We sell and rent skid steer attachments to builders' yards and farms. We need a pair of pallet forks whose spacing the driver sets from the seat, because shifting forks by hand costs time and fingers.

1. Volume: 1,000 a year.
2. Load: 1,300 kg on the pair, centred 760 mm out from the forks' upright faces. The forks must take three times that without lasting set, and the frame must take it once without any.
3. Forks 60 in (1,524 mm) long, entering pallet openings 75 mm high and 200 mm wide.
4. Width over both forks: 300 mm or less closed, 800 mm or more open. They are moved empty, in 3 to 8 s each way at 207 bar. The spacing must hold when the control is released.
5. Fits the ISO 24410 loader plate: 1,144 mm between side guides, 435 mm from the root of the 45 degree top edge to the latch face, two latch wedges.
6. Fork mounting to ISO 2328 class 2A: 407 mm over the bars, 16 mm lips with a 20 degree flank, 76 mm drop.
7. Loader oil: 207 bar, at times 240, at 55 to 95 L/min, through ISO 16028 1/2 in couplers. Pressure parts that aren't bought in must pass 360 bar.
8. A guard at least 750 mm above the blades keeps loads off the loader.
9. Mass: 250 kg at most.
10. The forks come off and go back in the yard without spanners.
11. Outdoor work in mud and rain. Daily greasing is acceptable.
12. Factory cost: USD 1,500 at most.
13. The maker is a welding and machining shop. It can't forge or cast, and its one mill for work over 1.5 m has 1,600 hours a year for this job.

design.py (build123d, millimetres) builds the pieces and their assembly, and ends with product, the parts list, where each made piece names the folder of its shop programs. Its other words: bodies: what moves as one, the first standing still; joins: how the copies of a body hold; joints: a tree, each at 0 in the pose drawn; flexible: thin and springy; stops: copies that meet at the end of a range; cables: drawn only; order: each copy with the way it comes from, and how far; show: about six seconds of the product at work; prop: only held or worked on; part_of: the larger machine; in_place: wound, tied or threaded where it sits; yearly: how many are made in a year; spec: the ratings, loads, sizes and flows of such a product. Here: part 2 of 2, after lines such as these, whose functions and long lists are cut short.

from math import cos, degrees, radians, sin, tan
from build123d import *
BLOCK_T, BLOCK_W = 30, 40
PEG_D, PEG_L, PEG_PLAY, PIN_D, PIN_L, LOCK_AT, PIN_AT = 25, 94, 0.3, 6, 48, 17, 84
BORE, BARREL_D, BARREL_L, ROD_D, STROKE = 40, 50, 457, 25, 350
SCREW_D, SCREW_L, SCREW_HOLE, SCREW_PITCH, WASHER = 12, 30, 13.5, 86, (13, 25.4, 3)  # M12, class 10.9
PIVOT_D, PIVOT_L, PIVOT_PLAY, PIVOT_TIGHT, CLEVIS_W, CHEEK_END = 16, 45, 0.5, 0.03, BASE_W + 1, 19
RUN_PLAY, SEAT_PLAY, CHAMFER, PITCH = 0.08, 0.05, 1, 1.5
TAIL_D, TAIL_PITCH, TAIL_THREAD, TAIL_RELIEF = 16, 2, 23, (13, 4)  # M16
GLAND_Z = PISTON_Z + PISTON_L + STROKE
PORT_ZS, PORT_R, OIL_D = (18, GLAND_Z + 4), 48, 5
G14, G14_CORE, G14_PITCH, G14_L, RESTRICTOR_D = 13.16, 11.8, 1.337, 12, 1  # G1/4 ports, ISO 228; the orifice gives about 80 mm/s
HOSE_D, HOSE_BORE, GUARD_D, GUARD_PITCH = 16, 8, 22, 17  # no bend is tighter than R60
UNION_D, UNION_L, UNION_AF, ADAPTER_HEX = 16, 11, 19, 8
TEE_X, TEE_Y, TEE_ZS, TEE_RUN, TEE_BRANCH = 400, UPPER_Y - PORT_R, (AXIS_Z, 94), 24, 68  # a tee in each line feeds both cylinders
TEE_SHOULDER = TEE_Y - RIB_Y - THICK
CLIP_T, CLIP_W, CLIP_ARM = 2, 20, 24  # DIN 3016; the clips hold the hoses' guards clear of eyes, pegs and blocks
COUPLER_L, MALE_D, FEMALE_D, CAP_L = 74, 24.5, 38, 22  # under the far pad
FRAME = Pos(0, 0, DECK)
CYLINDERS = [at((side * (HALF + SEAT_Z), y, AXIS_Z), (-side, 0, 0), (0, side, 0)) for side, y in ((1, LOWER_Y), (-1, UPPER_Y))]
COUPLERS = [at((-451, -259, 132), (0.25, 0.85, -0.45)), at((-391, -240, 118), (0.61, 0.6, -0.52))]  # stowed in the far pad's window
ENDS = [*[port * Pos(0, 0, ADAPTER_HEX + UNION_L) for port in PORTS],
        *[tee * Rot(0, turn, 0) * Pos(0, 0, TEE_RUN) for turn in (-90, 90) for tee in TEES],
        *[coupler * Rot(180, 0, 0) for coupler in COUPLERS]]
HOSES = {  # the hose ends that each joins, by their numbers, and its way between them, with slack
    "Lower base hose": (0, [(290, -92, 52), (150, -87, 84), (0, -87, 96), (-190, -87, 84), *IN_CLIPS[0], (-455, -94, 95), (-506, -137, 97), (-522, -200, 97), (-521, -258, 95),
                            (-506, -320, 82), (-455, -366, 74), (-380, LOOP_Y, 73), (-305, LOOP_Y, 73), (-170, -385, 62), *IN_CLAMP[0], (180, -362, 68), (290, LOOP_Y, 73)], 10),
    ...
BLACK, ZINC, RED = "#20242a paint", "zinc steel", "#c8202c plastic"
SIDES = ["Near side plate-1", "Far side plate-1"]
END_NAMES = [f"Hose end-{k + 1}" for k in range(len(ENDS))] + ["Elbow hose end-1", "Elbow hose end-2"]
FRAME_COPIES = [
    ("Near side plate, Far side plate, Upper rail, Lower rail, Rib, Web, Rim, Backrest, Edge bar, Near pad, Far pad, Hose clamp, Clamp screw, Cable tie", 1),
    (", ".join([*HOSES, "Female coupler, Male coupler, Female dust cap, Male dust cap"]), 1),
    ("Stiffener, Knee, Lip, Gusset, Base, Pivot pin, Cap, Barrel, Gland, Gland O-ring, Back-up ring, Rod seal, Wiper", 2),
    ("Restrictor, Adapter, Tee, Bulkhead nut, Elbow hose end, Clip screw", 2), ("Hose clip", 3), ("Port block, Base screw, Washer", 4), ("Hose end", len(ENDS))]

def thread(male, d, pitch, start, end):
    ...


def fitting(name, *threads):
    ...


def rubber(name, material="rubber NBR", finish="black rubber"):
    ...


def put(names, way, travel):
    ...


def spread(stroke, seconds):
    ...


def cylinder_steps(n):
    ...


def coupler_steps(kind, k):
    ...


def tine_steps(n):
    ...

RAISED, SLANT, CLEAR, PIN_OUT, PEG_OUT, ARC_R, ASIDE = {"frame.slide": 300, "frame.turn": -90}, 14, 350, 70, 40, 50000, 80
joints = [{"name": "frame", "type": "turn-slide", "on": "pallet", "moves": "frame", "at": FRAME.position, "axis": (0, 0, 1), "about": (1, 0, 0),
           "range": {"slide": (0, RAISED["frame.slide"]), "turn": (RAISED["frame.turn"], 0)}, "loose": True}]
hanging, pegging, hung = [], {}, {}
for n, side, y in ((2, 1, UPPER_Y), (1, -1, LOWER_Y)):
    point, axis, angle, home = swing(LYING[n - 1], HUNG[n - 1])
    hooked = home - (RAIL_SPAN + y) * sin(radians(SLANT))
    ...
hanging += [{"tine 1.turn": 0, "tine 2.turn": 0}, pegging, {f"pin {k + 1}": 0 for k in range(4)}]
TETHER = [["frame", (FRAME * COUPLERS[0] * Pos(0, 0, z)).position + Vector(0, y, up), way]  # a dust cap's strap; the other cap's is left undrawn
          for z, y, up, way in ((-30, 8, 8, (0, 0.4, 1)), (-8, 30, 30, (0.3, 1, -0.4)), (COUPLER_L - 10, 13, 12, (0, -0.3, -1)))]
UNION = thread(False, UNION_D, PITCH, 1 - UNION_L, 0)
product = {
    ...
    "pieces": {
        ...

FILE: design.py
        "Back-up ring": rubber("back-up ring 35.2 x 40 x 1.4, NBR 90"),
        "Rod seal": rubber("U-cup seal 25 x 33 x 5.7, polyurethane", "TPU"),
        "Wiper": rubber("wiper ring 25 x 33 x 5, press-in, NBR"),
        "Piston seal": rubber("double-acting piston seal, bore 40, groove 30 x 6.3, NBR"),
        "Piston nut": fitting("nylon-insert nut ISO 7040 M16, class 10", thread(False, TAIL_D, TAIL_PITCH, 0, 14.8)),

        "Bulkhead nut": fitting("bulkhead lock nut ISO 8434-1 M16 x 1.5", thread(False, UNION_D, PITCH, 0, 8)),
        "Base screw": {"bought": f"ISO4762 M12x{SCREW_L}", "finish": "blackened steel"},
        "Washer": fitting("wedge-lock washer pair DIN 25201 M12, 13 x 25.4 x 3"), "Clamp screw": {"bought": "ISO4017 M8x55"}, "Clip screw": {"bought": "ISO4017 M8x12"},
        "Pivot pin": {"bought": f"hardened dowel pin ISO 8734 {PIVOT_D} x {PIVOT_L}", "material": "steel", "finish": "steel"},
        "Detent pin": fitting(f"ball detent pin {PIN_D} x {BLOCK_W} with button head"),
        "Hose clip": fitting(f"rubber-lined P-clip DIN 3016, {GUARD_D} x {CLIP_W}"),
        **{name: fitting(f"stud fitting 10L G1/4 with captive seal{more}, 400 bar", thread(True, G14, G14_PITCH, -G14_L, 0), thread(True, UNION_D, PITCH, ADAPTER_HEX, ADAPTER_HEX + UNION_L))
           for name, more in (("Adapter", ""), ("Restrictor", " and 1 mm orifice"))},
        "Tee": fitting("bulkhead branch tee 10L, 400 bar", thread(True, UNION_D, PITCH, TEE_SHOULDER, TEE_BRANCH),
                       *[thread(True, UNION_D, PITCH, (side * (TEE_RUN - UNION_L), 0, 0), (side * TEE_RUN, 0, 0)) for side in (1, -1)]),
        "Hose end": fitting("crimp hose end DN8, 10L swivel nut with O-ring cone", UNION),
        "Elbow hose end": fitting("crimp hose end DN8, 90 degrees, 10L swivel nut with O-ring cone", UNION),
        **{name: rubber(f"hydraulic hose SAE 100R16 DN8, 290 bar, in spiral guard, cut as {name.lower()}", finish="#3c4148 plastic") for name in HOSES},
        "Hose clamp": {"bought": "twin hose clamp DIN 3015-3, 22 mm, with cover plate", "material": "PP", "finish": ZINC},
        **{f"{kind} coupler": fitting(f"flat-face coupler ISO 16028 1/2 in, {kind.lower()}, 10L tail, 250 bar", thread(True, UNION_D, PITCH, 0, UNION_L)) for kind in ("Female", "Male")},
        **{f"{kind} dust cap": rubber(f"dust cap for {kind.lower()} 1/2 in coupler", "TPE", RED) for kind in ("Female", "Male")},
        "Cable tie": {"bought": "cable tie 4.8 x 200", "material": "PA6", "finish": "black plastic", "flexible": True},
        "Pallet": {"bought": "wooden pallet 48 x 40 in", "material": "pine", "finish": "pine", "prop": True}},
    "bodies": {
        "pallet": ["Pallet-1"],
        "frame": [f"{name}-{k + 1}" for names, count in FRAME_COPIES for name in names.split(", ") for k in range(count)],
        **{f"rod {n}": [f"{name}-{n}" for name in ("Rod", "Eye", "Piston", "Piston seal", "Piston O-ring", "Piston nut")] for n in (1, 2)},
        **{f"peg {n}": [f"Peg-{n}"] for n in (1, 2)},
        **{f"tine {n}": [f"Tine-{n}", f"Hook-{n}", f"Bottom hook-{n}", f"Drive block-{n}"] for n in (1, 2)},
        **{f"pin {k + 1}": [f"Detent pin-{k + 1}"] for k in range(4)}},
    "joins": [  # MIG welds, with rails and hooks set by a gauge
        *[[f"Knee-{k + 1}", name, "weld"] for k, pad in enumerate(("Near pad-1", "Far pad-1")) for name in ("Upper rail-1", "Rib-1", pad)],
        *[[a, b, "weld"] for n in (1, 2) for a, b in (
            (f"Tine-{n}", f"Hook-{n}"), (f"Tine-{n}", f"Bottom hook-{n}"), (f"Tine-{n}", f"Drive block-{n}"),
            (f"Barrel-{n}", f"Cap-{n}"), (f"Barrel-{n}", f"Port block-{2 * n - 1}"), (f"Barrel-{n}", f"Port block-{2 * n}"))],
        *[[side, f"{name}-1", "weld"] for side in SIDES for name in ("Upper rail", "Lower rail", "Rib", "Web", "Rim", "Backrest", "Edge bar")],
        *[[f"{a}-1", f"{b}-1", "weld"] for a, b in (("Upper rail", "Rib"), ("Lower rail", "Web"), ("Rim", "Backrest"), ("Backrest", "Edge bar"))],
        *[[a, b, "weld"] for side, pad, n in zip(SIDES, ("Near pad-1", "Far pad-1"), (2, 1)) for a, b in (
            (pad, side), (pad, "Web-1"), (pad, "Rib-1"), (pad, "Edge bar-1"), (f"Lip-{n}", pad), (f"Lip-{n}", side), (f"Gusset-{n}", f"Lip-{n}"), (f"Gusset-{n}", side))],
        *[[f"Stiffener-{k + 1}", name, "weld"] for k, side in enumerate(SIDES) for name in (side, "Rib-1", "Web-1")],
        *[[f"{name}-1", END_NAMES[k], "crimp"] for name, (a, _, b) in HOSES.items() for k in (a, b)],
        *[["Cable tie-1", f"{name} supply hose-1", "tie"] for name in ("Base", "Rod")],
        *[[f"{a}-{n}", f"{b}-{n}", "press"] for n in (1, 2) for a, b in (("Wiper", "Gland"), ("Pivot pin", "Cap"))],
        *[[f"{a}-{n}", f"{b}-{n}", "glue"] for n in (1, 2) for a, b in (("Eye", "Rod"), ("Gland", "Barrel"))], ["Clamp screw-1", "Rib-1", "glue"],  # thread locker
        # The dust caps are pushed on by hand, and pulled off to couple the hoses
        *[[f"{kind} dust cap-1", f"{kind} coupler-1", "press"] for kind in ("Female", "Male")]],
    "cables": [{"d": 3, "finish": RED, "through": TETHER}],
    "joints": joints,
    "stops": [{"joint": f"rod {n}.slide", "at": at_end, "between": [f"{a}-{n}", f"{b}-{n}"]} for n in (1, 2) for at_end, a, b in ((0, "Rod", "Cap"), (STROKE, "Piston", "Gland"))],
    "order": [
        {"put": ["Upper rail-1"]}, put("Rib-1", (0, 1, 0), 30), put("Near side plate-1", (1, 0, 0), 30), put("Far side plate-1", (-1, 0, 0), 30),
        put("Lower rail-1", (0, 1, 0), 80), put("Web-1", (0, 0, 1), 180), put("Stiffener-1, Stiffener-2", (0, 0, -1), 30),
        put("Knee-1, Knee-2", (0, 0, 1), 90), put("Rim-1", (0, -1, 0), 50), put("Backrest-1", (0, 0, 1), 90), put("Edge bar-1", (0, 0, 1), 80),
        put("Near pad-1, Far pad-1", (0, 0, 1), 80), put("Lip-1, Lip-2", (0, 0, 1), 70), put("Gusset-1, Gusset-2", (0, 0, 1), 30),
        # The frame is painted here, before anything is screwed on.
        put("Tee-1, Tee-2", (0, 1, 0), 40), {"put": ["Bulkhead nut-1", "Bulkhead nut-2"], "path": [(0, -25, 0), (0, 0, 130)]},
        *cylinder_steps(1), *cylinder_steps(2),
        put("Hose clamp-1", (0, -1, 0), 30), put("Clamp screw-1", (0, -1, 0), 60),
        # Each hose comes with its ends crimped on, and is laid and screwed on as one; the ends go first here
        *[put(END_NAMES[k], Plane(ENDS[k]).z_dir, 15) for k in (0, 1, 2, 3, 6, 7)],
        {"put": END_NAMES[4:6], "path": [(-145, 0, 0), (0, 0, 120)]}, {"put": END_NAMES[-2:], "path": [(0, -15, 0), (0, 0, -10), (0, -60, 0), (0, 0, -100)]},
        put("Hose clip-1", (0, -1, 0), 30), put("Hose clip-2", (0, -1, 0), 30), {"put": ["Clip screw-1"], "path": [(0, -100, 0), (0, 0, 120)]},
        put("Hose clip-3", (0, 1, 0), 30), put("Clip screw-2", (0, 1, 0), 30),
        *coupler_steps("Male", 1), *coupler_steps("Female", 0),
        *[{"put": [f"{name}-1"], "in_place": "threaded"} for name in HOSES],
        {"put": ["Cable tie-1"], "in_place": "tied"},
        put("Pallet-1", (0, 0, -1), 100), *tine_steps(2), *tine_steps(1)],
    "spec": {
        "work": [{"drive": f"rod {n}.slide", "by": "fluid", "out": f"rod {n}.slide", "travel": STROKE, "newtons": 5600, "rated": 26000} for n in (1, 2)],  # a fully laden tine on greased rails
        "loads": [{"in": f"Barrel-{n}", "bar": 240} for n in (1, 2)],
        "flows": [{"of": "hydraulic oil", "bar": 240, "in": (FRAME * coupler * Pos(0, 0, COUPLER_L - 5)).position,
                   "out": (FRAME * cylinder * Pos(ROD_D / 2 + 4, 0, z)).position, "bore": RESTRICTOR_D}
                  for coupler, z in zip(COUPLERS, (PORT_ZS[0], GLAND_Z - 10)) for cylinder in CYLINDERS]},
    "show": [
        {"move": RAISED, "seconds": 0.5}, *[{"move": move, "seconds": 0.2} for move in hanging],
        spread(STROKE, 1.4), spread(0, 1.4), spread(STROKE / 2, 0.7)],
}
